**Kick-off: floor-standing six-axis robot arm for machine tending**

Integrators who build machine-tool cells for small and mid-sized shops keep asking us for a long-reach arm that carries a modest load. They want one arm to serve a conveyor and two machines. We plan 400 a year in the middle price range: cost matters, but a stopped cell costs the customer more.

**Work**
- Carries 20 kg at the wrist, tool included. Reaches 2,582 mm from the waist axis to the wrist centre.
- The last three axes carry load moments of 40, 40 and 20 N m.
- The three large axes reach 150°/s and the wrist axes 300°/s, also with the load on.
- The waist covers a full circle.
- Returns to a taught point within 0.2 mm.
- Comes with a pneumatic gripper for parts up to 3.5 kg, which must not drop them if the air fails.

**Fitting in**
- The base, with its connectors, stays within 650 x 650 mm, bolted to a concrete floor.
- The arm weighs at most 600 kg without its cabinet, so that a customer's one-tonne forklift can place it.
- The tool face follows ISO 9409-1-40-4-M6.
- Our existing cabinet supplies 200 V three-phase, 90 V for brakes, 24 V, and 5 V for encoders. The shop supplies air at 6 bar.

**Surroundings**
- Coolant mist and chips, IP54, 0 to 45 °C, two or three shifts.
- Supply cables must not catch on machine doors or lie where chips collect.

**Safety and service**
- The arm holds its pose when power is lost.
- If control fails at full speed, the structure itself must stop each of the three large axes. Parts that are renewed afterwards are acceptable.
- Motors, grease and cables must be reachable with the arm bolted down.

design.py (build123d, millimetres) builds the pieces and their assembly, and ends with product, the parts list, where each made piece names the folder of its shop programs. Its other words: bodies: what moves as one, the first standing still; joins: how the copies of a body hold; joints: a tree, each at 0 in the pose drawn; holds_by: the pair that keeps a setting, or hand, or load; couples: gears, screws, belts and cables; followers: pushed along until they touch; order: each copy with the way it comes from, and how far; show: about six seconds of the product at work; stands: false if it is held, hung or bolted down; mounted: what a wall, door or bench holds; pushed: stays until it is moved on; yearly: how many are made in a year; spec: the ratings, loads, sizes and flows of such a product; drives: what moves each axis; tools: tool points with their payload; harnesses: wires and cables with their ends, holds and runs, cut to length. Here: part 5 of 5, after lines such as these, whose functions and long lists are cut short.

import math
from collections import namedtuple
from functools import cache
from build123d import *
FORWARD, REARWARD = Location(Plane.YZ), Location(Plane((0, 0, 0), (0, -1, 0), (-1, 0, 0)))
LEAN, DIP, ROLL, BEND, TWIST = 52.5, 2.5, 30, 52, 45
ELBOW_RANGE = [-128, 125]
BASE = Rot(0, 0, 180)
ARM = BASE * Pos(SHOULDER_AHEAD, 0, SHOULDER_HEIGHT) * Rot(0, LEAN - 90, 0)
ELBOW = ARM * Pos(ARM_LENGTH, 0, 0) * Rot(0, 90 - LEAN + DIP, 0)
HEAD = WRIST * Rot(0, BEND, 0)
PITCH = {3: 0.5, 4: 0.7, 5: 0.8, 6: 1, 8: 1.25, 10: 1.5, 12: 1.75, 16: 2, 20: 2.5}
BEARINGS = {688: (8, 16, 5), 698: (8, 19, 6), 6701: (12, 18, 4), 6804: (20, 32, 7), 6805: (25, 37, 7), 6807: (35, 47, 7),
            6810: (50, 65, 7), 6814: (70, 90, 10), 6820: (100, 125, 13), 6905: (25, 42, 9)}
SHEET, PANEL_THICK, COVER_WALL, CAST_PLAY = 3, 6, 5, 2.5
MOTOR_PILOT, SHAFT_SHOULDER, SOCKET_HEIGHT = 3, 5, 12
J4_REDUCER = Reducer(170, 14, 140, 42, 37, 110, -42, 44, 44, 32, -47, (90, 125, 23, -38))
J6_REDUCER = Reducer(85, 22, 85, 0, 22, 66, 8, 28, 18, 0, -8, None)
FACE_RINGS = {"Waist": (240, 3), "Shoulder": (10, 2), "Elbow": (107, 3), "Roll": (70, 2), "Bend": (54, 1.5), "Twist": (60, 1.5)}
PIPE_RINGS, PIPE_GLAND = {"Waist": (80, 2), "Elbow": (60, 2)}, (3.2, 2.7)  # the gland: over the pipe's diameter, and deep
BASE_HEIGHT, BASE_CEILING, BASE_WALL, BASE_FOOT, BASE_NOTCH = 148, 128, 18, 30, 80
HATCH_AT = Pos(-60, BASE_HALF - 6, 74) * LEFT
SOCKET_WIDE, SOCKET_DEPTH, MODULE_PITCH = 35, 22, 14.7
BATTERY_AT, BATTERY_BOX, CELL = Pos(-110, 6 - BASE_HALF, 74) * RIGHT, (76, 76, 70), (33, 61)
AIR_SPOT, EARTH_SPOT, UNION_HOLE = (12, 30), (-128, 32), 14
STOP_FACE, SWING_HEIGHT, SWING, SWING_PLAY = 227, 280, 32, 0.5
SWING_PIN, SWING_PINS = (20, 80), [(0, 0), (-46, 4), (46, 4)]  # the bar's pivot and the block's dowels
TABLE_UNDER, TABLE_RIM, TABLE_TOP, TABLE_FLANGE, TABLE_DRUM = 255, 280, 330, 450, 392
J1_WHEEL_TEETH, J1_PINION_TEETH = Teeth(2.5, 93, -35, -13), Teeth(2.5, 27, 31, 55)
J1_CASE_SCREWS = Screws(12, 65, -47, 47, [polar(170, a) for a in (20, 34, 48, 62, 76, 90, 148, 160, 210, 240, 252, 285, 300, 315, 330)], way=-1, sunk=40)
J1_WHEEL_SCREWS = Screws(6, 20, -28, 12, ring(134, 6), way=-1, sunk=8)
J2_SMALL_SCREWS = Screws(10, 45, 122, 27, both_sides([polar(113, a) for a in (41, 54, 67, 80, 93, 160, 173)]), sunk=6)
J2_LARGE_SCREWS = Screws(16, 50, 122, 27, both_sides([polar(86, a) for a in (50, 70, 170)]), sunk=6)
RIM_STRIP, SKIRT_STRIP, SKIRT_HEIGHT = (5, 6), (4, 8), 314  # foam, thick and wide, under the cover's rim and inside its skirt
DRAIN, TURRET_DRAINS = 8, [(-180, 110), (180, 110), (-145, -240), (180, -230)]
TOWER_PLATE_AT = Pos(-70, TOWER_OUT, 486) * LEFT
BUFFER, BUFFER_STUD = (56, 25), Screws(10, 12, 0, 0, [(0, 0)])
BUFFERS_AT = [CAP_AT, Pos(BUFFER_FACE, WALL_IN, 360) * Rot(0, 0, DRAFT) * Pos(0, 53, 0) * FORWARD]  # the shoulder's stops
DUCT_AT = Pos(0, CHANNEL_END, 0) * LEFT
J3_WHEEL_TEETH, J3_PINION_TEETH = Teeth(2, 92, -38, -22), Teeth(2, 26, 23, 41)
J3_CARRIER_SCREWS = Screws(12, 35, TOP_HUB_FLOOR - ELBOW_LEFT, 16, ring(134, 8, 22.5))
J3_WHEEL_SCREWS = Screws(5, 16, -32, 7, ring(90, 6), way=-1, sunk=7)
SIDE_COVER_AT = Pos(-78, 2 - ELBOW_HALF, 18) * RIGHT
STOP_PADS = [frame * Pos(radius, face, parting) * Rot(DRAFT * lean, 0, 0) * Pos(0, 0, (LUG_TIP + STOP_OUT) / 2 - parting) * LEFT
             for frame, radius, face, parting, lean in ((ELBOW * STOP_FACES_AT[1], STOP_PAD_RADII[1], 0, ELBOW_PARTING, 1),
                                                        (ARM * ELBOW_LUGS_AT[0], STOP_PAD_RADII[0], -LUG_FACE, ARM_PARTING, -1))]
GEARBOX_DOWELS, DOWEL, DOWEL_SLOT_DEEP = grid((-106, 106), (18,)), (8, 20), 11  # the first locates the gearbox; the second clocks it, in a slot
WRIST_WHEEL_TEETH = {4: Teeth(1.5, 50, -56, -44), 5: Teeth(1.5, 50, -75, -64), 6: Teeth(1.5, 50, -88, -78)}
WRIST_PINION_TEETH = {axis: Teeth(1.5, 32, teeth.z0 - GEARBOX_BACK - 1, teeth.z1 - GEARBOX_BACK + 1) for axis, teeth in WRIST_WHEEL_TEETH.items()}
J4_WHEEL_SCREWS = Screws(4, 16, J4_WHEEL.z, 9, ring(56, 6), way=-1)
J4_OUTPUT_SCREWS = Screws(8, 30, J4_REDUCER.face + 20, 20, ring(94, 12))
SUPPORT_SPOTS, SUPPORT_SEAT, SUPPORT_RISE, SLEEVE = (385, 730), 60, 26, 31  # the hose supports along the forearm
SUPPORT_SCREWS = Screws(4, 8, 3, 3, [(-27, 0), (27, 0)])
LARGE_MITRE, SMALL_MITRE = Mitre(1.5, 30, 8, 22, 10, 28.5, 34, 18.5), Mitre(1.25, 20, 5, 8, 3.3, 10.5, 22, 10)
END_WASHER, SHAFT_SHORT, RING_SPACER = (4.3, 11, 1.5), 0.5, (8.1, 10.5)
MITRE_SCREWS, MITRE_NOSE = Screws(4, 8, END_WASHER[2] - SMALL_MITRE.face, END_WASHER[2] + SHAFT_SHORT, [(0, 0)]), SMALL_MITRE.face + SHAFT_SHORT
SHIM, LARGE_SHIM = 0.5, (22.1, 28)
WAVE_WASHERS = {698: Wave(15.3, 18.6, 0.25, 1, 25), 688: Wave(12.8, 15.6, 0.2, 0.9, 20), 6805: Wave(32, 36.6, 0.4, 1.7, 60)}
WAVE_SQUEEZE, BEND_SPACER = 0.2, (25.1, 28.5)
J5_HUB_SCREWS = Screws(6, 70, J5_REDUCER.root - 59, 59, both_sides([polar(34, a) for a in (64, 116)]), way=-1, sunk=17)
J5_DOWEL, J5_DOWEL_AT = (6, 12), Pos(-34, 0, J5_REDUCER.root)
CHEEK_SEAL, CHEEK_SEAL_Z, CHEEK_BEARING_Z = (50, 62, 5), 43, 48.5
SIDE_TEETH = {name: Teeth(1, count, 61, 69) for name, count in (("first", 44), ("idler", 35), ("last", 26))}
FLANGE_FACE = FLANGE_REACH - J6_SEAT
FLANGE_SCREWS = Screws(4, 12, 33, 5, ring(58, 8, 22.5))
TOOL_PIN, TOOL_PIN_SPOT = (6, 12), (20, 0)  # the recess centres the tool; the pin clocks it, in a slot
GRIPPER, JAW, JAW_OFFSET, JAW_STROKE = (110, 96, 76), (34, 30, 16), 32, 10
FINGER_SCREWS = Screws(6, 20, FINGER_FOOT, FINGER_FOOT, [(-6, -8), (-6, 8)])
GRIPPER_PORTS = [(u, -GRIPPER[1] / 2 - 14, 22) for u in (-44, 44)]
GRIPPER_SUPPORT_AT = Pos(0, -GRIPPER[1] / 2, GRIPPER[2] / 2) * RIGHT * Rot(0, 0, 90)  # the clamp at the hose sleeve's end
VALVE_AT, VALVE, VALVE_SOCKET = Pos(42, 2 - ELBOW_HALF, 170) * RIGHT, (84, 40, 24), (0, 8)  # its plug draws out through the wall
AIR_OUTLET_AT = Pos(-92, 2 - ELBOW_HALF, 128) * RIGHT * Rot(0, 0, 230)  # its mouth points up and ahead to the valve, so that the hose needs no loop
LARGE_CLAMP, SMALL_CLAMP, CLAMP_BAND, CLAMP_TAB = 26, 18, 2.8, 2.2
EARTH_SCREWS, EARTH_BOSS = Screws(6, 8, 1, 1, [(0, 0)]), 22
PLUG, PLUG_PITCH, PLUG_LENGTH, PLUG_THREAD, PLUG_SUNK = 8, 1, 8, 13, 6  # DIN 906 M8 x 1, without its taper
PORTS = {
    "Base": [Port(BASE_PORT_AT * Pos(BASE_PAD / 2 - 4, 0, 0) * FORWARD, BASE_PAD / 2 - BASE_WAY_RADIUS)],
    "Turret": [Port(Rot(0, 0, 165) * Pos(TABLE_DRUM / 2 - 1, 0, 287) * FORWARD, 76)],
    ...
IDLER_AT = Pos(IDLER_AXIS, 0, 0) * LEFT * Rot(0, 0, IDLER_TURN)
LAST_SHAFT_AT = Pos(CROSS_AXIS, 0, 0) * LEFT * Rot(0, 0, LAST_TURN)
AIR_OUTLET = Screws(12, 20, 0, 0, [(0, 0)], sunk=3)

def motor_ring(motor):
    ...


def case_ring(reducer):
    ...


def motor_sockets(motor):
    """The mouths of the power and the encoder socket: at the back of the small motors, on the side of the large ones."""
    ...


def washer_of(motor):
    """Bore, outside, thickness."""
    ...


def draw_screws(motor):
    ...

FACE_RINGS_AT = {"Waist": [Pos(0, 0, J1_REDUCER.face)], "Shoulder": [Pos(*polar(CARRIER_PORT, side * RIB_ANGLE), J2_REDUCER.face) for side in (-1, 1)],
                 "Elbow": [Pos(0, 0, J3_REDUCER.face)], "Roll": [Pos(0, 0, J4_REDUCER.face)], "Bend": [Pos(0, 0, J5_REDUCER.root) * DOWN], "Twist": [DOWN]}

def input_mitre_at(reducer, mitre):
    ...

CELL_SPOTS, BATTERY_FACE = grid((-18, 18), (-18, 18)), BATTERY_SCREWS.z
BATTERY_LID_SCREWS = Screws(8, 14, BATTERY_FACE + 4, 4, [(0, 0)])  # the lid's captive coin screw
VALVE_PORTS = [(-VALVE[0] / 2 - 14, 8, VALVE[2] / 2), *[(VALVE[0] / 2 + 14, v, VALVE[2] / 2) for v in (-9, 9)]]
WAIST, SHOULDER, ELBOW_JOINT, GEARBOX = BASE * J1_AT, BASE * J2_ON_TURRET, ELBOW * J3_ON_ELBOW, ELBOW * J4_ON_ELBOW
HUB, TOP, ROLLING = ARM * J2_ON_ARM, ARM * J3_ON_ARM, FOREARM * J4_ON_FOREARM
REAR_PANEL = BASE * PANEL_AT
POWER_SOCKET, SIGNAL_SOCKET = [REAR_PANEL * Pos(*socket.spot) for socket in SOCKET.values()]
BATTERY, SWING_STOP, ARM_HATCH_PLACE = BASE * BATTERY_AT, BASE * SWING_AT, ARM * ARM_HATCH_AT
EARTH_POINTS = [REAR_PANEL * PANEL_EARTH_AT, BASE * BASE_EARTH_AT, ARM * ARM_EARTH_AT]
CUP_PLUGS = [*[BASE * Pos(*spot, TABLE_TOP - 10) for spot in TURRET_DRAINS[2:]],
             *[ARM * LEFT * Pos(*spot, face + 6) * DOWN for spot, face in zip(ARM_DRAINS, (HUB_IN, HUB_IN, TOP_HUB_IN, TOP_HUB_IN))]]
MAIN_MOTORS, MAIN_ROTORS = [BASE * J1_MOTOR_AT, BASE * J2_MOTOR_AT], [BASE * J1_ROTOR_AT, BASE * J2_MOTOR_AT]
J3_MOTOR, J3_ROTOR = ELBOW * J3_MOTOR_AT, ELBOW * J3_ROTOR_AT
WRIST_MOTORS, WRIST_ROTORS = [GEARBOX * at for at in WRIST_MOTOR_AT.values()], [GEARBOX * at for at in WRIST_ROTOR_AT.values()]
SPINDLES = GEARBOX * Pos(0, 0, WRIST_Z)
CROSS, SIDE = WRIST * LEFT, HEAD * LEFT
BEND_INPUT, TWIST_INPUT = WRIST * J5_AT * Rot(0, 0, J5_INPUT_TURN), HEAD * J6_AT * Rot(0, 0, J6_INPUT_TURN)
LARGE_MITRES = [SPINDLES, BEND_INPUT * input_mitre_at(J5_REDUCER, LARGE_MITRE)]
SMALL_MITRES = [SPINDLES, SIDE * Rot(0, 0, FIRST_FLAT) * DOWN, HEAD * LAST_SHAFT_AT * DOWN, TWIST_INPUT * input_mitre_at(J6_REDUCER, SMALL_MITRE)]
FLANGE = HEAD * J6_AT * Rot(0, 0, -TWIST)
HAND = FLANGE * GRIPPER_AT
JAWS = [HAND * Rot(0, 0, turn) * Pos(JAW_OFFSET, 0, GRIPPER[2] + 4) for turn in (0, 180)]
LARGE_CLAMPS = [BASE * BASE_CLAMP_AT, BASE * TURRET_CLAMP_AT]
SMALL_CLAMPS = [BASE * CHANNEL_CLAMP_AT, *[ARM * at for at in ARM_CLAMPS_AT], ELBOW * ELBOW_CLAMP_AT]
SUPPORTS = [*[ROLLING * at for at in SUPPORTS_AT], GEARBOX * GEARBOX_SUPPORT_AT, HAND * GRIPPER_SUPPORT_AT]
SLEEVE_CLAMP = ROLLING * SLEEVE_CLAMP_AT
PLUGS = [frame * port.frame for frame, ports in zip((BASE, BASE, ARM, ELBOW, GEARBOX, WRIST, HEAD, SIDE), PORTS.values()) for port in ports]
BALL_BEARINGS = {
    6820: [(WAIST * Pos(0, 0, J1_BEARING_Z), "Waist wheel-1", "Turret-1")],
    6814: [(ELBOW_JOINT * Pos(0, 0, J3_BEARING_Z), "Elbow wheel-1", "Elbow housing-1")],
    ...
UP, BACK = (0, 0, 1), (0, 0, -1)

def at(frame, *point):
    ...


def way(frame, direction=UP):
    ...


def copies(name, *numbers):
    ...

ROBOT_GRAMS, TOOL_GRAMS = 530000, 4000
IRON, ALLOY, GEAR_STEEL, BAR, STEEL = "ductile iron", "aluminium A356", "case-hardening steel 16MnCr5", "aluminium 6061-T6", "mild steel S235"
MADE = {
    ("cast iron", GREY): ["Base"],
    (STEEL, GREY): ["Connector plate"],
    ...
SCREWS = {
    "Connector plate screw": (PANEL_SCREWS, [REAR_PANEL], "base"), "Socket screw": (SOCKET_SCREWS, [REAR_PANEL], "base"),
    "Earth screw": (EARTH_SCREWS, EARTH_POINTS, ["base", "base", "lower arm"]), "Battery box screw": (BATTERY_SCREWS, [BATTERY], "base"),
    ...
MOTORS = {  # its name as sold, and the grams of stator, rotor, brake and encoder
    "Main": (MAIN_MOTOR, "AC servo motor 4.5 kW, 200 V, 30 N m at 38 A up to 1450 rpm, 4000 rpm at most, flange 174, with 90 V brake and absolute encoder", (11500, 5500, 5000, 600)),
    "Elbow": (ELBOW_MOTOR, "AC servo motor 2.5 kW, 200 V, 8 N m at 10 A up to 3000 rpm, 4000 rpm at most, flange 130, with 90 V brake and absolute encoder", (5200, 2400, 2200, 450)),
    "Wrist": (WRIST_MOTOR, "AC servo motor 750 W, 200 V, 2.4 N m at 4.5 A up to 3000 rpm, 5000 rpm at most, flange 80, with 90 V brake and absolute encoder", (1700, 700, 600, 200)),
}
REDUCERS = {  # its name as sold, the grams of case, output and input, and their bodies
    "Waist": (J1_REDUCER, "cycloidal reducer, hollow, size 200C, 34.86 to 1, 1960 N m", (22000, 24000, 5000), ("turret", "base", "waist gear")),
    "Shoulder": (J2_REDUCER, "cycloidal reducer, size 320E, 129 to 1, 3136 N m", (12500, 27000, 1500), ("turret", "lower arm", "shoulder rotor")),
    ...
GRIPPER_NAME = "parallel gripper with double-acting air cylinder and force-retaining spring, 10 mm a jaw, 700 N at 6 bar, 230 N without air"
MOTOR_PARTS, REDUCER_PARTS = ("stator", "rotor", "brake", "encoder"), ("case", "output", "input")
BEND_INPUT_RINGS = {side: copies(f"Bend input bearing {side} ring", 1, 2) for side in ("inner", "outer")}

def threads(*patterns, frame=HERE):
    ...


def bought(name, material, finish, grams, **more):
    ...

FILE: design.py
def list_pieces():
    pieces = {name: {"folder": name.lower().replace(" ", "_"), "material": material, "finish": finish} for (material, finish), names in MADE.items() for name in names}
    pieces |= {name: {"bought": f"ISO4762 M{s.size}x{s.length}", "finish": "blackened steel"} for name, (s, *_) in SCREWS.items()}
    for kind, (motor, name, grams) in MOTORS.items():
        for part, mass, finish in zip(MOTOR_PARTS, grams, ("black paint", "bright steel", "dark grey paint", "#c0281e plastic")):
            pieces[f"{kind} motor {part}"] = bought(name, "PBT-GF30" if part == "encoder" else "steel", finish, mass)
        pieces[f"{kind} motor rotor"]["threads"] = threads(draw_screws(motor))
        pieces[f"{kind} motor key"] = {"bought": "parallel key DIN6885 A {} x {} x {}, steel C45".format(*motor.key), "material": "steel C45"}
        pieces[f"{kind} motor O-ring"] = {"bought": "ORING {}x{}".format(*motor_ring(motor))}
        pieces[f"{kind} pinion washer"] = {"bought": "shaft end washer {} x {} x {}".format(*washer_of(motor)), "material": "steel", "finish": "zinc steel"}
    for joint, (reducer, name, grams, _) in REDUCERS.items():
        for part, mass, finish in zip(REDUCER_PARTS, grams, ("black paint", "blackened steel", "bright steel")):
            pieces[f"{joint} reducer {part}"] = bought(name, "alloy steel", finish, mass)
        if reducer.bearing:
            inner, outer, seal = (570, 260, 25) if reducer is J4_REDUCER else (grams[1] // 50, grams[1] // 25, 90)
            pieces[f"{joint} main bearing inner ring"] = bought(name, "bearing steel", "ground steel", inner)
            pieces[f"{joint} main bearing outer ring"] = bought(name, "bearing steel", "ground steel", outer)
            pieces[f"{joint} oil seal"] = bought(name, "rubber", "black rubber", seal)
        if reducer.back:
            pieces[f"{joint} reducer O-ring"] = {"bought": "ORING {}x{}".format(*case_ring(reducer))}
        pieces[f"{joint} face O-ring"] = {"bought": "ORING {}x{}".format(*FACE_RINGS[joint])}
    pieces |= {f"{joint} pipe O-ring": {"bought": "ORING {}x{}".format(*size)} for joint, size in PIPE_RINGS.items()}
    pieces |= {f"Bend input bearing {side} ring": bought(REDUCERS["Bend"][1], "bearing steel", "ground steel", 11) for side in BEND_INPUT_RINGS}
    pieces["Twist reducer input"]["threads"] = threads(MITRE_SCREWS, frame=input_mitre_at(J6_REDUCER, SMALL_MITRE))
    for name, patterns in {"Waist reducer case": [J1_CASE_SCREWS], "Waist reducer input": [J1_WHEEL_SCREWS], "Shoulder reducer output": [J2_SMALL_SCREWS, J2_LARGE_SCREWS],
                           "Elbow reducer output": [J3_CARRIER_SCREWS], "Elbow reducer input": [J3_WHEEL_SCREWS], "Roll reducer output": [J4_OUTPUT_SCREWS],
                           "Roll reducer input": [J4_WHEEL_SCREWS], "Bend reducer output": [J5_HUB_SCREWS], "Twist reducer output": [FLANGE_SCREWS]}.items():
        pieces[name]["threads"] = threads(*patterns)
    for size, sizes in BEARINGS.items():
        entry = {"bought": "sealed ball bearing {}, {} x {} x {}".format(size, *sizes), "material": "bearing steel", "finish": "ground steel"}
        pieces |= {f"Bearing {size} {side} ring": entry for side in ("inner", "outer")}
    for size, wave in WAVE_WASHERS.items():
        pieces[f"Wave washer {size}"] = {"bought": "bearing preload wave washer {} x {} x {}, {} high at {} N".format(*wave), "material": "spring steel",
                                         "finish": "blackened spring steel", "flexible": True}
    male = lambda d, z0, z1, pitch: [{"male": True, "d": d, "pitch": pitch, "from": [0, 0, z0], "to": [0, 0, z1]}]
    return pieces | {
        "Waist pipe seal": bought("rotary shaft seal 80 x 100 x 10, type A, nbr", "rubber", "black rubber", 62),
        "Elbow pipe seal": bought("rotary shaft seal 60 x 80 x 8, type A, nbr", "rubber", "black rubber", 39),
        "Drive tube seal": bought("rotary shaft seal 30 x 42 x 7, type A, nbr", "rubber", "black rubber", 11),
        "Cheek seal": bought("rotary shaft seal {} x {} x {}, type A, nbr".format(*CHEEK_SEAL), "rubber", "black rubber", 12),
        "Seal sleeve": bought("inner ring 25 x 30 x 17 for shaft seals, hardened, plunge-ground, with lead-in", "bearing steel", "ground steel", 27),
        "V-ring": bought("V-ring seal VL-110, nbr", "rubber", "black rubber", 13),
        "Rim strip": bought("self-adhesive EPDM foam strip {} x {}, closed cell".format(*RIM_STRIP), "foam", "black rubber", 5),
        "Skirt strip": bought("self-adhesive EPDM foam strip {} x {}, closed cell".format(*SKIRT_STRIP), "foam", "black rubber", 4),
        "Cup plug": bought(f"cup plug DIN443 {DRAIN}", "steel", "zinc steel", 0.7),
        "Shoulder buffer": bought("stop buffer {} x {}, nbr 90 Shore A on a steel plate, stud M10".format(*BUFFER), "rubber", "black rubber", 130,
                                  threads=male(BUFFER_STUD.size, 0, -BUFFER_STUD.length, PITCH[BUFFER_STUD.size])),
        "End cap": bought("sealing end cap 55 x 6, nbr over a steel cup", "rubber", "grey rubber", 25),
        "Large mitre gear": bought("mitre gear, module 1.5, 30 teeth, hardened and lapped", "alloy steel", "ground steel", 95),
        "Small mitre gear": bought("mitre gear, module 1.25, 20 teeth, hardened and lapped", "alloy steel", "ground steel", 22),
        "Gearbox dowel": {"bought": "ISO2338 {}x{}".format(*DOWEL)}, "Bend dowel": {"bought": "ISO2338 {}x{}".format(*J5_DOWEL)},
        "Spindle spacer": bought("ground bearing spacer {} x {} x 38".format(*RING_SPACER), "steel", "ground steel", 10),
        "Gear shaft spacer": bought("ground bearing spacer {} x {} x 22".format(*RING_SPACER), "steel", "ground steel", 6),
        "Bend spacer": bought("ground bearing spacer {} x {} x 18".format(*BEND_SPACER), "steel", "ground steel", 20),
        **{f"{name} shim": {"bought": "shim ring {} x {} x {}, from a set in steps of 0.05".format(*sizes, SHIM), "material": "spring steel", "finish": "bright steel"}
           for name, sizes in (("Large", LARGE_SHIM), ("Small", RING_SPACER))},
        "Circlip": bought("circlip DIN471 22x1.2", "spring steel", "blackened spring steel", 1.5),
        **dict.fromkeys(("Mitre washer", "Idler washer"), {"bought": "shaft end washer {} x {} x {}".format(*END_WASHER), "material": "steel", "finish": "zinc steel"}),
        "Grease plug": bought("taper screw plug DIN906 M8x1, steel, hexagon socket 4", STEEL, "blackened steel", 2.5, threads=male(PLUG, 0, -PLUG_LENGTH, PLUG_PITCH)),
        "Blanking plug": bought("closed rubber grommet for an 8 mm hole in 3 mm sheet, nbr", "rubber", "black rubber", 1),
        "Tool pin": {"bought": "ISO2338 {}x{}".format(*TOOL_PIN)},
        "Swing pin": bought("hardened dowel pin to ISO 8734, {} m6 x {}".format(*SWING_PIN), "bearing steel", "ground steel", 197),
        "Earth washer": bought("serrated lock washer DIN6798 A 6.4", "spring steel", "zinc steel", 0.4),
        "Large harness clamp": bought(f"harness clamp for a {LARGE_CLAMP} mm bundle, rubber-lined steel, M6", "zinc steel", "zinc steel", 18),
        "Small harness clamp": bought(f"harness clamp for a {SMALL_CLAMP} mm bundle, rubber-lined steel, M6", "zinc steel", "zinc steel", 14),
        "Power socket": bought("heavy-duty modular panel connector, size 24B, with lever: 9 crimp contacts of 40 A, 16 of 16 A, 12 of 10 A and 2 earth terminals, 250 V",
                               "aluminium A380", "grey paint", 340),
        "Signal socket": bought("heavy-duty panel connector, size 16B, with lever: 40 crimp contacts of 10 A, 250 V", "aluminium A380", "grey paint", 190),
        "Battery box": bought("panel battery case for 4 D cells, 6 V, with leads and 0.5 A resettable fuse", "ABS", "black plastic", 130, threads=threads(BATTERY_LID_SCREWS)),
        "Battery lid": bought("lid of the panel battery case, with contact springs and captive coin screw", "ABS", "black plastic", 30,
                              threads=male(BATTERY_LID_SCREWS.size, BATTERY_FACE, BATTERY_LID_SCREWS.z - BATTERY_LID_SCREWS.length, PITCH[BATTERY_LID_SCREWS.size])),
        "Cell": bought("alkaline cell D, 1.5 V", "steel", "blue paint", 140),
        "Air inlet": bought("bulkhead push-in fitting M14x1, 6 mm tube, 10 bar", "brass", "nickel", 28, threads=male(UNION_HOLE, PANEL_THICK, -6, 1)),
        "Air outlet": bought("bulkhead push-in elbow M12 with non-return valve, 6 mm tube, 10 bar", "brass", "nickel", 35, threads=male(AIR_OUTLET.size, 0, -AIR_OUTLET.length, PITCH[12])),
        "Valve": bought("pneumatic solenoid valve 5/2, bistable with two coils, 24 V DC 2 W, with push-in fittings", "aluminium", "light grey paint", 190),
        "Hose support": bought(f"strain relief clamp for a {SLEEVE} mm sleeve or conduit, with gripping ribs", "PA6", "black plastic", 45),
        "Sleeve clamp": bought(f"harness clamp for a {SLEEVE} mm bundle, rubber-lined steel, M6", "zinc steel", "zinc steel", 21),
        "Gripper": bought(GRIPPER_NAME, "aluminium", "black paint", 1900, threads=threads(SUPPORT_SCREWS, frame=GRIPPER_SUPPORT_AT)),
        "Gripper jaw": bought(GRIPPER_NAME, "steel", "blackened steel", 120, threads=threads(FINGER_SCREWS)),
    }


def screw_copies(name, frame):
    count = len(SCREWS[name][0].spots)
    return copies(name, *range(frame * count + 1, (frame + 1) * count + 1))


def motor_copies(kind, number, parts=MOTOR_PARTS):
    return [f"{kind} motor {part}-{number}" for part in parts]


def reducer_copies(joint):
    own = [f"{joint} reducer {part}-1" for part in REDUCER_PARTS]
    races = [*copies(f"{joint} main bearing inner ring", 1, 2), *copies(f"{joint} main bearing outer ring", 1, 2), f"{joint} oil seal-1"]
    return own + races * bool(REDUCERS[joint][0].bearing)


def bearing(size, number=1):
    return [f"Bearing {size} {side} ring-{number}" for side in ("inner", "outer")]


AXES = {"waist": ("Main", 1), "shoulder": ("Main", 2), "elbow": ("Elbow", 1), "roll": ("Wrist", 1), "bend": ("Wrist", 2), "twist": ("Wrist", 3)}


def list_bodies():
    ones = lambda *names: [f"{name}-1" for name in names]
    bodies = {
        "base": [*ones("Base", "Connector plate", "Power socket", "Signal socket", "Air inlet", "Battery box", "Battery lid", "Base hatch", "Large harness clamp"),
                 *ones("Base stop", "Waist pipe", "Waist liner", "Waist pipe O-ring", "Waist face O-ring"), *copies("Earth washer", 1, 2), *copies("Cell", 1, 2, 3, 4)],
        "turret": [*ones("Turret", "Motor cover", "Rim strip", "Skirt strip", "Tower plate", "Channel plate", "Duct", "Duct cover", "Waist pipe seal", "Swing block"),
                   *copies("Swing pin", 1, 2, 3), *copies("Shoulder buffer", 1, 2), *copies("Cup plug", 1, 2), "Large harness clamp-2", "Small harness clamp-1"],
        "swing stop": ["Swing stop-1"],
        "lower arm": [*ones("Lower arm", "Arm plate", "Arm hatch", "Hub cover", "Blanking plug", "V-ring", "Elbow pipe", "Elbow liner", "Elbow pipe O-ring", "Elbow face O-ring"),
                      *copies("Shoulder face O-ring", 1, 2), *copies("Small harness clamp", 2, 3), *copies("Cup plug", 3, 4, 5, 6), "Earth washer-3", "Stop pad-2"],
        "elbow": [*ones("Elbow housing", "Elbow cover", "Side cover", "Air outlet", "Valve", "Gearbox", "Elbow pipe seal"),
                  "Stop pad-1", *copies("Gearbox dowel", 1, 2), "Small harness clamp-4", "Hose support-3"],
        "forearm": [*ones("Forearm adapter", "Drive tube seal", "Forearm", "Wrist body", "End cap", "Trunnion", "Bend dowel", "Roll face O-ring", "Bend face O-ring"),
                    *ones("Wave washer 6805", "Wave washer 698", "Sleeve clamp"), *copies("Hose support", 1, 2), *BEND_INPUT_RINGS["outer"]],
        "head": [*ones("Wrist head", "Wrist cheek", "Cheek seal", "Bend cover", "Idler pin", "Idler washer", "Cartridge", "Gear cover", "Twist face O-ring"), "Wave washer 698-2"],
        "flange": [*ones("Tool flange", "Tool pin", "Tool wedge", "Gripper"), "Hose support-4"],
        "jaw": ones("Gripper jaw", "Finger", "Finger pad"), "other jaw": ["Gripper jaw-2", "Finger-2", "Finger pad-2"],
        "waist gear": ones("Waist wheel"), "elbow gear": ones("Elbow wheel"), "roll gear": ones("Roll wheel"),
        "bend gear": ["Large mitre gear-2", "Circlip-2", *BEND_INPUT_RINGS["inner"]], "twist gear": ["Small mitre gear-4"],
        "bend shaft": ones("Bend wheel", "Drive tube", "Seal sleeve", "Bend spindle", "Bend spacer", "Wave washer 688", "Large mitre gear", "Circlip"),
        "twist shaft": ones("Twist wheel", "Drive rod", "Twist spindle", "Spindle spacer", "Small mitre gear"),
        "first gear": ["First gear shaft-1", "Gear shaft spacer-1", "Small mitre gear-2"], "idler": ["Idler-1"],
        "last gear": ["Last gear shaft-1", "Gear shaft spacer-2", "Small mitre gear-3"],
    }
    for axis, (kind, number) in AXES.items():
        bodies["turret" if kind == "Main" else "elbow"] += motor_copies(kind, number, ("stator", "brake", "encoder", "O-ring"))
        pinion = [f"{axis.title()} pinion-1", f"{kind} pinion washer-{number}"]
        bodies[f"{axis} rotor"] = motor_copies(kind, number, ("rotor", "key")) + pinion * (axis != "shoulder")
    for joint, (reducer, _, _, (case, output, drive)) in REDUCERS.items():
        for copy in reducer_copies(joint) + [f"{joint} reducer O-ring-1"] * bool(reducer.back):
            bodies[drive if "input" in copy else output if "output" in copy or "inner" in copy else case].append(copy)
    for name, (_, frames, body) in SCREWS.items():
        for k in range(len(frames)):
            bodies[body if isinstance(body, str) else body[k]] += screw_copies(name, k)
    plugs = [(f"Grease plug-{n}", f"{piece}-1") for n, piece in enumerate([piece for piece, ports in PORTS.items() for _ in ports], 1)]
    washers = [(f"{name}-{n}", f"Small mitre gear-{n}") for name in ("Mitre washer", "Small shim") for n in (1, 2, 3, 4)]
    for copy, seat in [*BEARING_FITS, *plugs, *washers, *zip(copies("Large shim", 1, 2, 3, 4), copies("Large mitre gear", 1, 1, 2, 2))]:
        next(body for body in bodies.values() if seat in body).append(copy)
    return bodies


# Inner rings are pressed on; but the trunnion slides into its ring, and the rod's are fixed with retaining compound.
# Outer rings are pressed into idler and cheek; the others slide into H7 bores, against a shoulder or floating.
BEARING_FITS = [(race, seat) for size, fitted in BALL_BEARINGS.items() for k, (_, *hosts) in enumerate(fitted) for race, seat in zip(bearing(size, k + 1), hosts)]
FIXED_RINGS = [[race, seat, "glue" if seat == "Drive rod-1" else "press"] for race, seat in BEARING_FITS
               if (seat in ("Idler-1", "Wrist cheek-1") if "outer" in race else seat != "Trunnion-1")]
PRESSED = {  # what each copy is pressed into or onto
    "Waist pipe seal-1": "Turret-1", "Elbow pipe seal-1": "Elbow housing-1", "Drive tube seal-1": "Forearm adapter-1", "Cheek seal-1": "Wrist cheek-1",
    "Seal sleeve-1": "Drive tube-1", "V-ring-1": "Lower arm-1", "End cap-1": "Wrist body-1", "Waist liner-1": "Waist pipe-1", "Elbow liner-1": "Elbow pipe-1",
    "Cartridge-1": "Wrist head-1", "Idler pin-1": "Wrist cheek-1", "Bend dowel-1": "Wrist body-1", "Tool pin-1": "Tool flange-1",
    "Gearbox dowel-1": "Elbow housing-1", "Gearbox dowel-2": "Elbow housing-1", "Large mitre gear-1": "Bend spindle-1", "Large mitre gear-2": "Bend reducer input-1",
    "Small mitre gear-1": "Twist spindle-1", "Small mitre gear-2": "First gear shaft-1", "Small mitre gear-3": "Last gear shaft-1", "Small mitre gear-4": "Twist reducer input-1",
    **dict.fromkeys(copies("Cup plug", 1, 2) + copies("Swing pin", 1, 2, 3), "Turret-1"), **dict.fromkeys(copies("Cup plug", 3, 4, 5, 6), "Lower arm-1"),
}


def hinge(name, on, frame, limits=None, moves=None):
    return {"name": name, "type": "hinge", "on": on, "moves": moves or name, "at": at(frame), "axis": way(frame)} | ({"range": limits} if limits else {})


def geared(follows, drive, ratio, *between):
    return {"follows": follows, "drive": drive, "ratio": ratio, "between": list(between)}


def reduced(joint, follows, ratio, against="output"):
    return geared(follows, joint.lower(), ratio, f"{joint} reducer input-1", f"{joint} reducer {against}-1") | {"unit": True}


def put(names, frame, travel):
    """An assembly step from the frame's +Z side, or with a negative travel from its -Z side."""
    return {"put": [names] if isinstance(names, str) else names, "from": way(frame, UP if travel > 0 else BACK), "travel": abs(travel)}


def fasten(name, *which):
    screws, frames, _ = SCREWS[name]
    return [put(screw_copies(name, k), frames[k], screws.way * (screws.length + screws.sunk + 5)) for k in which or range(len(frames))]


def group(name, first, *steps):
    return {"group": name, "steps": [{"put": [first] if isinstance(first, str) else first}, *steps]}


# The shoulder's input gear and the twist's input shaft are delivered beside their reducers: one goes in on the motor's shaft, the other with its bearings and mitre gear.
SEPARATE_INPUTS = ("Shoulder reducer input-1", "Twist reducer input-1")


def motor_group(axis, rotor):
    kind, n = AXES[axis]
    if axis == "shoulder":
        pinion = [put("Shoulder reducer input-1", rotor, 45), *fasten("Shoulder input screw")]
    else:
        pinion = [put(f"{axis.title()} pinion-1", rotor, 45), put(f"{kind} pinion washer-{n}", rotor, 45), *fasten(f"{kind} pinion screw", n - 1)]
    return group(f"{axis} motor", motor_copies(kind, n), put(f"{kind} motor O-ring-{n}", rotor, 50), put(f"{kind} motor key-{n}", rotor * FORWARD, 20), *pinion)


def reducer_group(joint, frame, *steps):
    stretched = [{"put": [f"{joint} reducer O-ring-1"], "in_place": "opened"}] * bool(REDUCERS[joint][0].back)
    laid = [put(f"{joint} face O-ring-{n}", frame * place, 30) for n, place in enumerate(FACE_RINGS_AT[joint], 1)]
    unit = [copy for copy in reducer_copies(joint) if copy not in SEPARATE_INPUTS]
    if joint == "Bend":
        unit += BEND_INPUT_RINGS["inner"] + BEND_INPUT_RINGS["outer"]
    return group(f"{joint.lower()} reducer", unit, *stretched, *laid, *steps)


def small_mitre(n, travel):
    return [put(f"{name}-{n}", SMALL_MITRES[n - 1], travel) for name in ("Small shim", "Small mitre gear", "Mitre washer", "Mitre screw")]


def earth_point(n, travel):
    return [put(f"Earth washer-{n}", EARTH_POINTS[n - 1], travel), *fasten("Earth screw", n - 1)]


def cup_plugs(*numbers):
    return [put(f"Cup plug-{n}", CUP_PLUGS[n - 1], 20) for n in numbers]


def large_mitre(n, travel):
    stack = [f"Large shim-{2 * n - 1}", f"Large mitre gear-{n}", f"Large shim-{2 * n}"]
    return [*[put(copy, LARGE_MITRES[n - 1], travel) for copy in stack], {"put": [f"Circlip-{n}"], "in_place": "opened"}]


ORDER = [
    group("base", "Base-1", put("Large harness clamp-1", LARGE_CLAMPS[0], 105), *fasten("Clamp screw", 0), *earth_point(2, 125)), {"put": ["@base"]},
    put("Base stop-1", BASE, 30), *fasten("Base stop screw"), put("Waist pipe O-ring-1", WAIST, -15), put("Waist pipe-1", WAIST, -25), *fasten("Waist pipe screw"),
    put("Waist liner-1", BASE, 220), reducer_group("Waist", WAIST), put("@waist reducer", WAIST, -190), *fasten("Waist output screw"),
    put("Waist wheel-1", WAIST, -80), *fasten("Waist wheel screw"), put(bearing(6820), WAIST, -55),
    group("turret", "Turret-1", put("Waist pipe seal-1", WAIST, 70), *cup_plugs(1, 2), put("Shoulder buffer-1", BASE, 160), put("Shoulder buffer-2", BASE * BUFFERS_AT[1], 160)),
    put("@turret", BASE, 100), *fasten("Waist case screw"),
    put(copies("Swing pin", 1, 2, 3), SWING_STOP, 45), put("Swing stop-1", SWING_STOP, 50), put("Swing block-1", SWING_STOP, 50), *fasten("Swing block screw"),
    put("Large harness clamp-2", LARGE_CLAMPS[1], 280), put("Small harness clamp-1", SMALL_CLAMPS[0], 80), *fasten("Clamp screw", 1, 2),
    reducer_group("Shoulder", HUB), put("@shoulder reducer", SHOULDER, 60), *fasten("Shoulder case screw"),
    motor_group("waist", MAIN_ROTORS[0]), put("@waist motor", BASE, 480), *fasten("Main motor screw", 0),
    motor_group("shoulder", MAIN_ROTORS[1]), put("@shoulder motor", SHOULDER, -390), *fasten("Main motor screw", 1),
    group("lower arm", "Lower arm-1", *cup_plugs(3, 4, 5, 6), put("V-ring-1", HUB, 15), put("Stop pad-2", STOP_PADS[1], 10), *earth_point(3, 105),
          put("Small harness clamp-2", SMALL_CLAMPS[1], 90), put("Small harness clamp-3", SMALL_CLAMPS[2], 90), *fasten("Clamp screw", 3, 4)),
    put("@lower arm", HUB, 50), *fasten("Large hub screw"), *fasten("Small hub screw"),
    put("Duct-1", BASE * DUCT_AT, 20), *fasten("Duct screw"),

    reducer_group("Elbow", TOP, put("Elbow wheel-1", ELBOW_JOINT, -10), *fasten("Elbow wheel screw"), put(bearing(6814), ELBOW_JOINT, -15)),
    motor_group("elbow", J3_ROTOR),
    group("elbow", "Elbow housing-1", put("Elbow pipe seal-1", ELBOW_JOINT, 70), put("@elbow reducer", ELBOW_JOINT, 100), *fasten("Elbow case screw"),
          put("Small harness clamp-4", ELBOW, 260), *fasten("Clamp screw", 5), put("@elbow motor", J3_MOTOR, -200), *fasten("Elbow motor screw"),
          put(copies("Gearbox dowel", 1, 2), GEARBOX, 15), put("Stop pad-1", STOP_PADS[0], 10)),
    put("@elbow", TOP, -60), *fasten("Elbow output screw"), put("Elbow pipe O-ring-1", TOP, 60), put("Elbow pipe-1", TOP, 210), *fasten("Elbow pipe screw"),
    put("Elbow liner-1", TOP, 210),

    reducer_group("Roll", ROLLING, put("Roll wheel-1", GEARBOX, -10), *fasten("Roll wheel screw")),
    *[motor_group(axis, rotor) for axis, rotor in zip(("roll", "bend", "twist"), WRIST_ROTORS)],
    # Each wheel takes its bearings on the press; their outer rings then slide into place by hand.
    group("twist wheel", "Twist wheel-1", put(bearing(6804, 2), GEARBOX, 60), put(bearing(6804, 1), GEARBOX, -15)),
    group("bend wheel", "Bend wheel-1", put(bearing(6807), GEARBOX, 15)),
    group("gearbox", "Gearbox-1", put("@twist wheel", GEARBOX, 105), put("@bend wheel", GEARBOX, 80), put("@roll reducer", GEARBOX, 65),
          *fasten("Roll case screw")),
    put("@gearbox", GEARBOX, 20), *fasten("Gearbox screw"),
    group("adapter", "Forearm adapter-1", put("Drive tube seal-1", ROLLING, -16)), put("@adapter", ROLLING, 15), *fasten("Roll output screw"),
    # The shafts are plugged into the gearbox in open view; the forearm goes over them, and the wrist onto their ends.
    group("rod", "Drive rod-1", put(bearing(6701, 1), GEARBOX, -380), put(bearing(6701, 2), GEARBOX, 360)),
    group("shafts", "Drive tube-1", put(bearing(6905, 1), GEARBOX, -135), put("Seal sleeve-1", GEARBOX, -125), put(bearing(6905, 2), GEARBOX, 55),
          put("@rod", GEARBOX, 1060)),
    put("@shafts", GEARBOX, 205), put("Forearm-1", ROLLING, 895), *fasten("Forearm screw"),
    put(copies("Hose support", 1, 2), SUPPORTS[0], 20), put("Hose support-3", SUPPORTS[2], 20), *fasten("Hose support screw", 0, 1, 2),
    put("Sleeve clamp-1", SLEEVE_CLAMP, 20), *fasten("Sleeve clamp screw"),

    group("twist spindle", "Twist spindle-1", put(bearing(688, 1), SPINDLES, 65), put("Spindle spacer-1", SPINDLES, 60)),
    group("spindles", "Bend spindle-1", put("Wave washer 688-1", SPINDLES, -60), put("@twist spindle", SPINDLES, -115), put(bearing(688, 2), SPINDLES, 25),
          put(bearing(6805, 1), SPINDLES, 60), put("Bend spacer-1", SPINDLES, 55)),
    *[group(host.lower(), f"{host}-1", put(f"Wave washer 698-{n}", SIDE, 15), put(bearing(698, 2 * n), SIDE, 15), put(f"{shaft} gear shaft-1", SIDE, 55),
            put(f"Gear shaft spacer-{n}", SIDE, -45), put(bearing(698, 2 * n - 1), SIDE, -22), *small_mitre(n + 1, 16))
      for n, host, shaft in ((1, "Trunnion", "First"), (2, "Cartridge", "Last"))],
    group("cheek", "Wrist cheek-1", put("Cheek seal-1", SIDE, 20), put(bearing(6810), SIDE, 15), put("Idler pin-1", SIDE, 15)),
    group("idler", "Idler-1", put(bearing(698, 5), SIDE, 12)),
    reducer_group("Bend", BEND_INPUT, *large_mitre(2, 25)),
    group("twist input", "Twist reducer input-1", put(bearing(6804, 3), FLANGE, 35), put(bearing(688, 3), FLANGE, 10), *small_mitre(4, 16)),
    reducer_group("Twist", FLANGE, put("@twist input", FLANGE, -30)),
    group("tool flange", "Tool flange-1", put("Tool pin-1", FLANGE, 10)),
    group("head", "Wrist head-1", put("@cartridge", SIDE, 50), put("@bend reducer", SIDE, -50), put("Bend cover-1", SIDE, -15), *fasten("Bend case screw"),
          put("@twist reducer", FLANGE, 40), *fasten("Twist case screw"), put("@tool flange", FLANGE, 10), *fasten("Flange screw")),
    group("wrist", "Wrist body-1", put("Wave washer 6805-1", SPINDLES, -100), put("@spindles", SPINDLES, -150), put(bearing(6805, 2), SPINDLES, 90),
          *large_mitre(1, 80), *small_mitre(1, 70), put("End cap-1", SPINDLES, 20), put("Bend dowel-1", SIDE, -10)),
    put("@wrist", ROLLING, 85), *fasten("Wrist screw"), put("@head", SIDE, -130), *fasten("Bend output screw"),
    put("@trunnion", SIDE, 45), *fasten("Trunnion screw"), put("@cheek", SIDE, 35), *fasten("Cheek screw"),
    put("@idler", SIDE, 15), put("Idler washer-1", SIDE, 10), *fasten("Idler screw"),
    put("Gear cover-1", SIDE, 20), *fasten("Gear cover screw"), *fasten("Gear cover tip screw"),
    *[put(f"Grease plug-{n}", place, 15) for n, place in enumerate(PLUGS, 1)],

    put("Battery box-1", BATTERY, 75), *fasten("Battery box screw"),
    put("Air outlet-1", ELBOW * AIR_OUTLET_AT, 35), put("Valve-1", ELBOW * VALVE_AT, 20), *fasten("Valve screw"),
    # The harness lies in the robot by now, and the connector plate is wired before it is screwed on.
    group("panel", "Connector plate-1", put(["Power socket-1", "Signal socket-1"], REAR_PANEL, 20), *fasten("Socket screw"), put("Air inlet-1", REAR_PANEL, 25), *earth_point(1, 10)),
    put("@panel", REAR_PANEL, 45), *fasten("Connector plate screw"),
    *[step for axis in ("roll", "twist", "bend") for step in (put(f"@{axis} motor", GEARBOX, -480), *fasten("Wrist motor screw", AXES[axis][1] - 1))],
    put(copies("Cell", 1, 2, 3, 4), BATTERY, 70), put("Battery lid-1", BATTERY, 15),
    put("Base hatch-1", BASE * HATCH_AT, 15), *fasten("Hatch screw"),
    put("Tower plate-1", BASE * TOWER_PLATE_AT, 30), *fasten("Tower plate screw"), put("Channel plate-1", BASE * REARWARD, 130), *fasten("Channel plate screw"),
    put("Duct cover-1", BASE * DUCT_AT, 35), *fasten("Duct cover screw"), put("Arm hatch-1", ARM_HATCH_PLACE, 15), *fasten("Arm hatch screw"),
    put("Rim strip-1", SHOULDER, -280), put("Skirt strip-1", SHOULDER, -280), put("Motor cover-1", SHOULDER, -280), *fasten("Motor cover screw"),
    put("Arm plate-1", HUB, 30), *fasten("Arm plate screw"), put("Hub cover-1", TOP, 15), *fasten("Hub cover screw"), *fasten("Hub spare screw"),
    put("Blanking plug-1", TOP, 10),
    put("Side cover-1", ELBOW * SIDE_COVER_AT, 70), *fasten("Side cover screw"), put("Elbow cover-1", ELBOW, 230), *fasten("Elbow cover screw"),

    put("Tool wedge-1", FLANGE, 15), *fasten("Tool screw"),
    put(["Gripper-1", *copies("Gripper jaw", 1, 2)], HAND, 20), *fasten("Gripper screw"), put("Hose support-4", SUPPORTS[3], 30), *fasten("Hose support screw", 3),
    put(copies("Finger", 1, 2), HAND, 20), *fasten("Finger screw"), put(copies("Finger pad", 1, 2), HAND, 60), *fasten("Finger pad screw"),
]

# ---- Wiring
# The controller stands in a cabinet of its own, with the amplifiers, the brake outputs and the stop circuit that cuts them.
# The power socket takes:
#   three phases of 200 V and earth from one amplifier for each motor. The large motors give 0.8 N m an ampere and make 170 to 190 V at top speed,
#   which they reach only under light load. Holding the rated torque takes 26 A at the waist, 35 A at the shoulder, 10 A at the elbow
#   and 4.5 A at each wrist motor, and speeding up takes up to three times that for some tenths of a second;
#   90 V DC from one brake output for each brake, 0.4 A; and the earth wires of connector plate, base and lower arm.
# The signal socket takes:
#   one screened cable of three pairs for each encoder: 5 V, 0.3 A, the serial line, and the fused 6 V of the four cells from two splices.
#   Each screen's drain wire runs from the encoder's pin 8 to a pin of its own, 25 to 30, and on to the cabinet's earth plate;
#   24 V, 0.1 A from two digital outputs for the gripper's valve, which stays as it was last set when they go dead.
# The harness is of loose fine-stranded PTFE cores in sleeves. Along the waist's axis 450 mm lie free: 400 degrees a metre on cores of 4.6 mm.
# That is the strain of 185 degrees a metre on a 10 mm cable. The elbow's 127 degrees each way go into a free loop of 700 mm, 230 of it along the axis.
# Air at 6 bar runs from the inlet through the arm and a non-return valve to the valve, and in two hoses to the gripper.
MOTOR_WIRES = {  # the socket's modules, its first pin there, mm2 and amps
    "waist": ("large pins", 1, 10, 26), "shoulder": ("large pins", 5, 10, 35), "elbow": ("small pins", 1, 1.5, 10),
    "roll": ("small pins", 5, 0.75, 4.5), "bend": ("small pins", 9, 0.75, 4.5), "twist": ("small pins", 13, 0.75, 4.5),
}
FIRST_BRAKE_PIN, FIRST_SCREEN_PIN = 17, 25
MOTOR_PLACES = dict(zip(AXES, [*MAIN_MOTORS, J3_MOTOR, *WRIST_MOTORS]))
ELBOW_VALVE, ELBOW_AIR = ELBOW * VALVE_AT, ELBOW * AIR_OUTLET_AT


def end(on, by, frame, point=(), out=UP, **more):
    return {"on": on, "by": by, "at": at(frame, *point), "out": way(frame, out), **more}


def clamped(copy, frame, rise):
    return {"by": copy, "at": at(frame, 0, 0, rise), "along": way(frame, (0, 1, 0))}


def led(frame, *points):
    return [at(frame, *point) for point in points]


def hose(start, finish, colour="white"):
    return {"kind": f"{colour} PU hose 6x4", "d": 6, "from": start, "to": finish}


def motor_ends():
    exits = {"waist": [way(MAIN_MOTORS[0], (0, -1, 0))] * 2, "shoulder": [way(BASE, (-1, 0, 0))] * 2, "elbow": [way(ELBOW, (0, 0.6, 0.8)), way(ELBOW, (0, 0.6, 0.8))]}
    ends = {}
    for axis, (kind, number) in AXES.items():
        motor = MOTORS[kind][0]
        hosts = motor_copies(kind, number, ("encoder" if kind == "Wrist" else "stator", "encoder"))
        for k, (name, plug) in enumerate((("power", f"M{motor.socket} 6"), ("encoder", "M12 8"))):
            how = {"exit": exits[axis][k]} if axis in exits else {"after": "Battery lid-1"}
            ends[f"{axis} {name}"] = end(hosts[k], plug, MOTOR_PLACES[axis] * motor_sockets(motor)[k], keyed="axis number on a sleeve", **how)
    return ends


def motor_wires():
    wires = []
    for n, (axis, (pins, first, section, amps)) in enumerate(MOTOR_WIRES.items()):
        phases = [(f"J{n + 1}U", "brown", amps), (f"J{n + 1}V", "black", amps), (f"J{n + 1}W", "grey", amps), ("PE", "green-yellow", 0)]
        wires += [[net, f"{pins}.{first + k}", f"{axis} power.{k + 1}", f"{section} mm2 PTFE {colour}", load] for k, (net, colour, load) in enumerate(phases)]
        wires += [[f"J{n + 1}{brake}", f"small pins.{FIRST_BRAKE_PIN + 2 * n + k}", f"{axis} power.{5 + k}", f"0.5 mm2 PTFE {colour}", 0.4]
                  for k, (brake, colour) in enumerate((("BK+", "red"), ("BK-", "blue")))]
    return wires


def encoder_cores(n):
    """Net, the encoder's pin, where it ends in the base, mm2, colour and amps of the three pairs and the screen's drain wire."""
    return [("+5V", 1, f"signal.{4 * n + 1}", 0.25, "red", 0.3), ("0V", 2, f"signal.{4 * n + 2}", 0.25, "blue", 0.3),
            (f"J{n + 1}RD", 3, f"signal.{4 * n + 3}", 0.14, "green", 0.01), (f"J{n + 1}XRD", 4, f"signal.{4 * n + 4}", 0.14, "yellow", 0.01),
            ("+6V", 5, "plus.1", 0.14, "pink", 0.001), ("0VB", 6, "minus.1", 0.14, "grey", 0.001),
            ("SCREEN", 8, f"signal.{FIRST_SCREEN_PIN + n}", 0.14, "black", 0)]


def encoder_cables():
    return [{"kind": "6x0.14 screened twisted-pair PTFE torsion robot cable", "d": 4.8, "from": "jackets", "to": f"{axis} encoder",
             "cores": [[net, str(8 * n + pin), str(pin), f"{colour} {section} mm2", amps] for net, pin, _, section, colour, amps in encoder_cores(n)]}
            for n, axis in enumerate(AXES)]


def encoder_tails():
    return [[net, f"jackets.{8 * n + pin}", to, f"{section} mm2 PTFE {colour}", amps] for n in range(len(AXES)) for net, pin, to, section, colour, amps in encoder_cores(n)]


def sleeved(*via):
    return {"via": list(via), "cover": "braid"}


ARM_HARNESS = {
    "name": "Arm", "after": "Air outlet-1",

    "ends": motor_ends() | {
        "large pins": end("Connector plate-1", "heavy-duty 11", POWER_SOCKET, (-1.5 * MODULE_PITCH, 0, -8), BACK, drawn="Power socket-1", amps=40, mm2=10),
        "small pins": end("Connector plate-1", "heavy-duty 28", POWER_SOCKET, (1.5 * MODULE_PITCH, 0, -8), BACK, drawn="Power socket-1", amps=10, mm2=2.5),
        "signal": end("Connector plate-1", "heavy-duty 40", SIGNAL_SOCKET, (0, 0, -8), BACK, drawn="Signal socket-1", amps=10, mm2=2.5),
        "jackets": {"by": "strip", "at": at(SIGNAL_SOCKET, 0, 0, -58), "along": way(SIGNAL_SOCKET)},
        "battery": end("Battery box-1", "lead", BATTERY, (-5, -20, BATTERY_FACE - BATTERY_BOX[2]), BACK),
        **{name: {"by": "splice", "at": at(BASE, x, -95, 60), "along": way(BASE, (0, 1, 0))} for name, x in (("plus", -122), ("minus", -108))},
        **{name: end(f"Earth screw-{k + 1}", "ring M6", EARTH_POINTS[k], (0, 0, EARTH_SCREWS.z), out, row=way(EARTH_POINTS[k]))
           for k, (name, out) in enumerate((("plate earth", (1, 0, 0)), ("base earth", (0, 1, 0)), ("arm earth", (1, 0, 0))))},
        "air in": end("Air inlet-1", "fitting", REAR_PANEL, (*AIR_SPOT, -16), BACK),
        "air out": end("Air outlet-1", "fitting", ELBOW_AIR, (0, 0, -28), BACK),
        "valve": end("Valve-1", "M12 4", ELBOW_VALVE, (*VALVE_SOCKET, -SOCKET_HEIGHT), BACK),
    },
    "holds": {
        **{name: clamped(f"Large harness clamp-{k + 1}", LARGE_CLAMPS[k], LARGE_CLAMP / 2 + CLAMP_BAND) for k, name in enumerate(("base", "turret"))},
        **{name: clamped(f"Small harness clamp-{k + 1}", SMALL_CLAMPS[k], SMALL_CLAMP / 2 + CLAMP_BAND) for k, name in enumerate(("channel", "arm", "hatch", "elbow"))},
        "cells": {"by": "tape", "on": "Base-1", "at": at(BASE, -90, -140, BASE_CEILING - 3.5), "along": way(BASE, (0, 1, 0))},
        "tails": {"at": at(SIGNAL_SOCKET, 0, 0, -38), "along": way(SIGNAL_SOCKET)},
        "fork": {"at": at(ELBOW, -70, -80, 160), "along": way(ELBOW, (-1, 0, 0))},
    },
    "runs": [
        sleeved("large pins", 225, "base"), sleeved("small pins", 210, "base"), ["signal", 30, "tails", 20, "jackets"], sleeved("jackets", 170, "base"), ["air in", 195, "base"],
        ["plate earth", 85, "large pins"], ["base earth", 150, "large pins"],
        sleeved("tails", 300, *led(BASE, (-265, -115, 72), (-160, -165, 76), (-105, -172, 115)), "cells"), ["cells", 110, "battery"], ["cells", 100, "plus"], ["cells", 95, "minus"],
        sleeved("base", 670, *led(BASE, (-60, 0, 72), (0, 0, 140), (0, 0, 340), (0, -22, 480)), "turret"),
        sleeved("turret", 345, *led(BASE, (5, -70, 645), (30, -92, 575), (55, -70, 470)), "waist power"),
        sleeved("turret", 225, *led(BASE, (-15, -62, 645), (-20, -85, 600)), "waist encoder"),
        sleeved("turret", 410, *led(BASE, (20, -55, 648), (42, -60, 560), (55, -50, 420)), "shoulder power"),
        sleeved("turret", 415, *led(BASE, (10, -75, 645), (40, -170, 600), (60, -230, 510)), "shoulder encoder"),
        sleeved("turret", 500, *led(BASE, (-35, -42, 640), (-70, -35, 570), (-72, 25, 480), (-75, 40, 400), (-78, 100, 368)), "channel"),
        sleeved("channel", 645, *led(BASE, (-75, 260, 370), (-35, 303, 378), (50, 303, 450), (110, 303, 518), (150, 260, 565)), *led(ARM, (45, 198, 0)), "arm"),
        ["arm", 140, *led(ARM, (255, 192, 15)), "arm earth"],
        sleeved("arm", 570, "hatch", 700, *led(ARM, (1040, 184, 0), (1110, 200, 0), (1150, 160, 0)), *led(ELBOW, (0, 10, 0), (20, -50, 5)), "elbow"),
        sleeved("elbow", 185, *led(ELBOW, (30, -74, 108), (-15, -70, 92)), "elbow power"),
        sleeved("elbow", 235, *led(ELBOW, (20, -82, 112), (-35, -90, 72)), "elbow encoder"),
        sleeved("elbow", 186, *led(ELBOW, (15, -79, 140)), "fork"),
        sleeved("elbow", 290, *led(ELBOW, (20, -70, 120), (-35, -66, 165), (-15, -40, 181), (28, -44, 181)), "valve"),
        ["elbow", 220, *led(ELBOW, (15, -62, 105), (-65, -50, 95), (-92, -55, 115)), "air out"],
        sleeved("fork", 150, *led(ELBOW, (-151, -63, 187)), "roll power"), sleeved("fork", 175, *led(ELBOW, (-148, -64, 203)), "roll encoder"),
        sleeved("fork", 160, *led(ELBOW, (-155, -52, 138)), "bend power"), sleeved("fork", 135, *led(ELBOW, (-140, -52, 156)), "bend encoder"),
        sleeved("fork", 228, *led(ELBOW, (-160, -16, 186)), "twist power"), sleeved("fork", 235, *led(ELBOW, (-152, -16, 203)), "twist encoder"),
    ],
    "wires": [*motor_wires(), *encoder_tails(),
              *[["PE", f"large pins.{pin}", f"{point} earth.1", f"{section} mm2 PTFE green-yellow"] for pin, point, section in ((9, "arm", 2.5), (10, "plate", 10), (11, "base", 10))],
              ["+6V", "battery.1", "plus.1", "AWG24 red", 0.01], ["0VB", "battery.2", "minus.1", "AWG24 black", 0.01],
              *[[net, f"signal.{36 + pin}", f"valve.{pin}", f"0.25 mm2 PTFE {colour}", 0.1] for net, pin, colour in (("OPEN", 2, "white"), ("GND", 3, "blue"), ("SHUT", 4, "black"))]],
    "cables": [*encoder_cables(), hose("air in", "air out")],
}
VALVE_HOSE = {
    "name": "Valve hose",
    "ends": {"outlet": end("Air outlet-1", "fitting", ELBOW_AIR, (-20, 0, 14), (-1, 0, 0)), "valve": end("Valve-1", "fitting", ELBOW_VALVE, VALVE_PORTS[0], (-1, 0, 0))},
    "runs": [["outlet", 77, "valve"]],
    "cables": [hose("outlet", "valve")],
}
SUPPORT_HOLDS = {name: place * Rot(0, 0, 90) for name, place in zip(("first", "second", "gearbox", "tool"), SUPPORTS)}
SLEEVE_OVER = 30  # from the middle of an end clamp to the sleeve's end; the bare hoses beyond it never move
TOOL_HOSES = {
    "name": "Tool hoses",
    "ends": {**{f"valve {k}": end("Valve-1", "fitting", ELBOW_VALVE, port, (1, 0, 0)) for k, port in zip("AB", VALVE_PORTS[1:])},
             **{f"gripper {k}": end("Gripper-1", "fitting", HAND, port, BACK) for k, port in zip("AB", GRIPPER_PORTS)}},
    "holds": {**{name: clamped(f"Hose support-{k + 1}", place, SUPPORT_RISE) for k, (name, place) in enumerate(SUPPORT_HOLDS.items())},
              "side": clamped("Sleeve clamp-1", SLEEVE_CLAMP, SLEEVE / 2 + CLAMP_BAND),
              **{name: {"at": at(SUPPORT_HOLDS[clamp], 0, side * SLEEVE_OVER, SUPPORT_RISE), "along": way(SUPPORT_HOLDS[clamp], (0, 1, 0))}
                 for name, clamp, side in (("start", "gearbox", -1), ("finish", "tool", 1))}},
    "runs": [["valve A", 81, "start"], ["valve B", 69, "start"],
             *[["finish", 105, *led(HAND, (u / 2, v - 6, -25)), f"gripper {k}"] for k, (u, v, _) in zip("AB", GRIPPER_PORTS)],
             {"via": ["start", SLEEVE_OVER, "gearbox", 700, *led(ELBOW, (290, -170, 140), (380, -230, 30), (450, -180, 130), (490, -70, 240)), "first",
                      SUPPORT_SPOTS[1] - SUPPORT_SPOTS[0] + 1, "second", 164, "side"], "cover": f"grey sleeve {SLEEVE - 1}"},
             # The loop is long enough for the whole twist, and conduit keeps it from kinking as it winds round the wrist.
             {"via": ["side", 1210, *led(ELBOW, (1050, 85, 10), (1050, 40, -130), (1100, -30, -280), (1200, -130, -300), (1290, -150, -170)), "tool", SLEEVE_OVER, "finish"],
              "cover": "grey conduit 23"}],
    "cables": [hose(f"valve {k}", f"gripper {k}", "black") for k in "AB"],
}
HARNESSES = [ARM_HARNESS, VALVE_HOSE, TOOL_HOSES]

product = {
    "name": "Six-axis industrial robot arm, 20 kg, 2582 mm reach",
    "yearly": 400,
    "pieces": list_pieces(),
    "bodies": list_bodies(),
    "stands": False, "mounted": ["Base-1"],
    # Shaft seals and dowels are sold oversize and the V-ring undersize; all are drawn as fitted
    "joins": [
        *FIXED_RINGS, *[[copy, seat, "press"] for copy, seat in PRESSED.items()], ["Blanking plug-1", "Hub cover-1", "snap"], ["Elbow liner-1", "Elbow pipe-1", "snap"],
        ["Stop pad-1", "Elbow housing-1", "glue"], ["Stop pad-2", "Lower arm-1", "glue"], ["Rim strip-1", "Turret-1", "glue"], ["Skirt strip-1", "Turret-1", "glue"],
    ],
    # The controller holds the ranges; the stops of waist, shoulder and elbow lie two to three degrees beyond both ends.
    "joints": [
        hinge("waist", "base", BASE * Pos(0, 0, TABLE_UNDER), [-180, 180], "turret"),
        hinge("shoulder", "turret", SHOULDER, [-90 - LEAN, 135 - LEAN], "lower arm"),
        hinge("elbow", "lower arm", TOP, ELBOW_RANGE),
        hinge("roll", "elbow", GEARBOX, [ROLL - 200, ROLL + 200], "forearm"),
        hinge("bend", "forearm", CROSS, [-140 - BEND, 140 - BEND], "head"),
        hinge("twist", "head", FLANGE, [TWIST - 450, TWIST + 450], "flange"),
        *[{"name": name, "type": "slide", "on": "flange", "moves": name, "at": at(place), "axis": way(place, (-1, 0, 0)), "range": [0, JAW_STROKE]}
          for name, place in zip(("jaw", "other jaw"), JAWS)],
        hinge("waist gear", "turret", WAIST), hinge("waist rotor", "turret", MAIN_ROTORS[0]), hinge("shoulder rotor", "turret", MAIN_ROTORS[1]),
        hinge("elbow gear", "elbow", ELBOW_JOINT), hinge("elbow rotor", "elbow", J3_ROTOR), hinge("roll gear", "elbow", GEARBOX),
        *[hinge(f"{axis} rotor", "elbow", rotor) for axis, rotor in zip(("roll", "bend", "twist"), WRIST_ROTORS)],
        hinge("bend shaft", "forearm", SPINDLES), hinge("twist shaft", "forearm", SPINDLES), hinge("bend gear", "forearm", CROSS),
        hinge("first gear", "forearm", CROSS), hinge("idler", "head", HEAD * IDLER_AT), hinge("last gear", "head", HEAD * LAST_SHAFT_AT), hinge("twist gear", "head", TWIST_INPUT),
        hinge("swing stop", "turret", SWING_STOP, [-SWING, SWING]) | {"holds_by": "load"},
    ],
    "followers": [{"joint": "swing stop", "between": ["Swing stop-1", "Base stop-1"], "pushed": True}],
    # The wrist's shafts are coaxial, so it is a differential: the bend motor also turns with the roll, and the twist motor with roll and bend.
    "couples": [
        reduced("Waist", "waist gear", 34.86), geared("waist rotor", "waist gear", -J1_WHEEL_TEETH.count / J1_PINION_TEETH.count, "Waist pinion-1", "Waist wheel-1"),
        reduced("Shoulder", "shoulder rotor", 129),
        reduced("Elbow", "elbow gear", -36.75), geared("elbow rotor", "elbow gear", -J3_WHEEL_TEETH.count / J3_PINION_TEETH.count, "Elbow pinion-1", "Elbow wheel-1"),
        reduced("Roll", "roll gear", -50),
        reduced("Bend", "bend gear", 50, "case"), geared("bend shaft", "bend gear", -1, "Large mitre gear-1", "Large mitre gear-2"),
        reduced("Twist", "twist gear", -50), geared("last gear", "twist gear", -1, "Small mitre gear-3", "Small mitre gear-4"),
        geared("idler", "last gear", -SIDE_TEETH["last"].count / SIDE_TEETH["idler"].count, "Idler-1", "Last gear shaft-1"),
        geared("first gear", "idler", -SIDE_TEETH["idler"].count / SIDE_TEETH["first"].count, "First gear shaft-1", "Idler-1"),
        geared("twist shaft", "first gear", 1, "Small mitre gear-1", "Small mitre gear-2"),
        *[geared(f"{axis} rotor", drive, -WRIST_WHEEL_TEETH[4].count / WRIST_PINION_TEETH[4].count, f"{axis.title()} pinion-1", f"{axis.title()} wheel-1")
          for axis, drive in (("roll", "roll gear"), ("bend", "bend shaft"), ("twist", "twist shaft"))],
    ],
    "drives": [
        *[{"joint": axis, "by": motor_copies(*AXES[axis], ("stator", "rotor")), "rated": rated, "peak": peak, "speed": speed, "brake": True, **coupled}
          for axis, rated, peak, speed, coupled in (("waist", 1960, 4900, 175, {}), ("shoulder", 2900, 7800, 175, {}), ("elbow", 830, 2450, 180, {}),
                                                    ("roll", 120, 370, 350, {}), ("bend", 53, 151, 360, {"with": "roll"}), ("twist", 27, 69, 600, {"with": "bend"}))],
        # One piston moves both jaws in step; each is listed with half its force
        *[{"joint": name, "by": ["Gripper-1", f"Gripper jaw-{k + 1}"], "rated": 350, "peak": 350, "speed": 100} for k, name in enumerate(("jaw", "other jaw"))],
    ],
    "tools": [{"on": "Tool flange-1", "at": at(FLANGE, 0, 0, FLANGE_FACE), "payload_kg": 20}],
    "order": ORDER,
    "harnesses": HARNESSES,
    "show": [
        {"move": {"jaw": JAW_STROKE, "other jaw": JAW_STROKE}, "seconds": 0.4},
        {"move": {"shoulder": -55, "elbow": 45, "roll": 30, "bend": 10}, "seconds": 1.2},
        {"move": {"waist": -95, "shoulder": -25, "elbow": 30, "roll": 110, "bend": -10, "twist": 135}, "seconds": 1.6},
        {"move": {"jaw": 0, "other jaw": 0}, "seconds": 0.4},
        {"move": {"waist": -40, "shoulder": -70, "elbow": 40, "roll": 30, "bend": -90, "twist": -90}, "seconds": 1.3},
        {"move": {axis: 0 for axis in AXES}, "seconds": 1.4},
    ],
    "spec": {"grams": ROBOT_GRAMS + TOOL_GRAMS, "volts": 200, "ip": 54, "mates": [["Tool flange-1", "PCD 40"]],
             "flows": [{"of": "air", "bar": 6, "in": at(REAR_PANEL, *AIR_SPOT, PANEL_THICK + 16), "out": at(ELBOW_AIR, -18, 0, 14), "bore": 3}]},
}
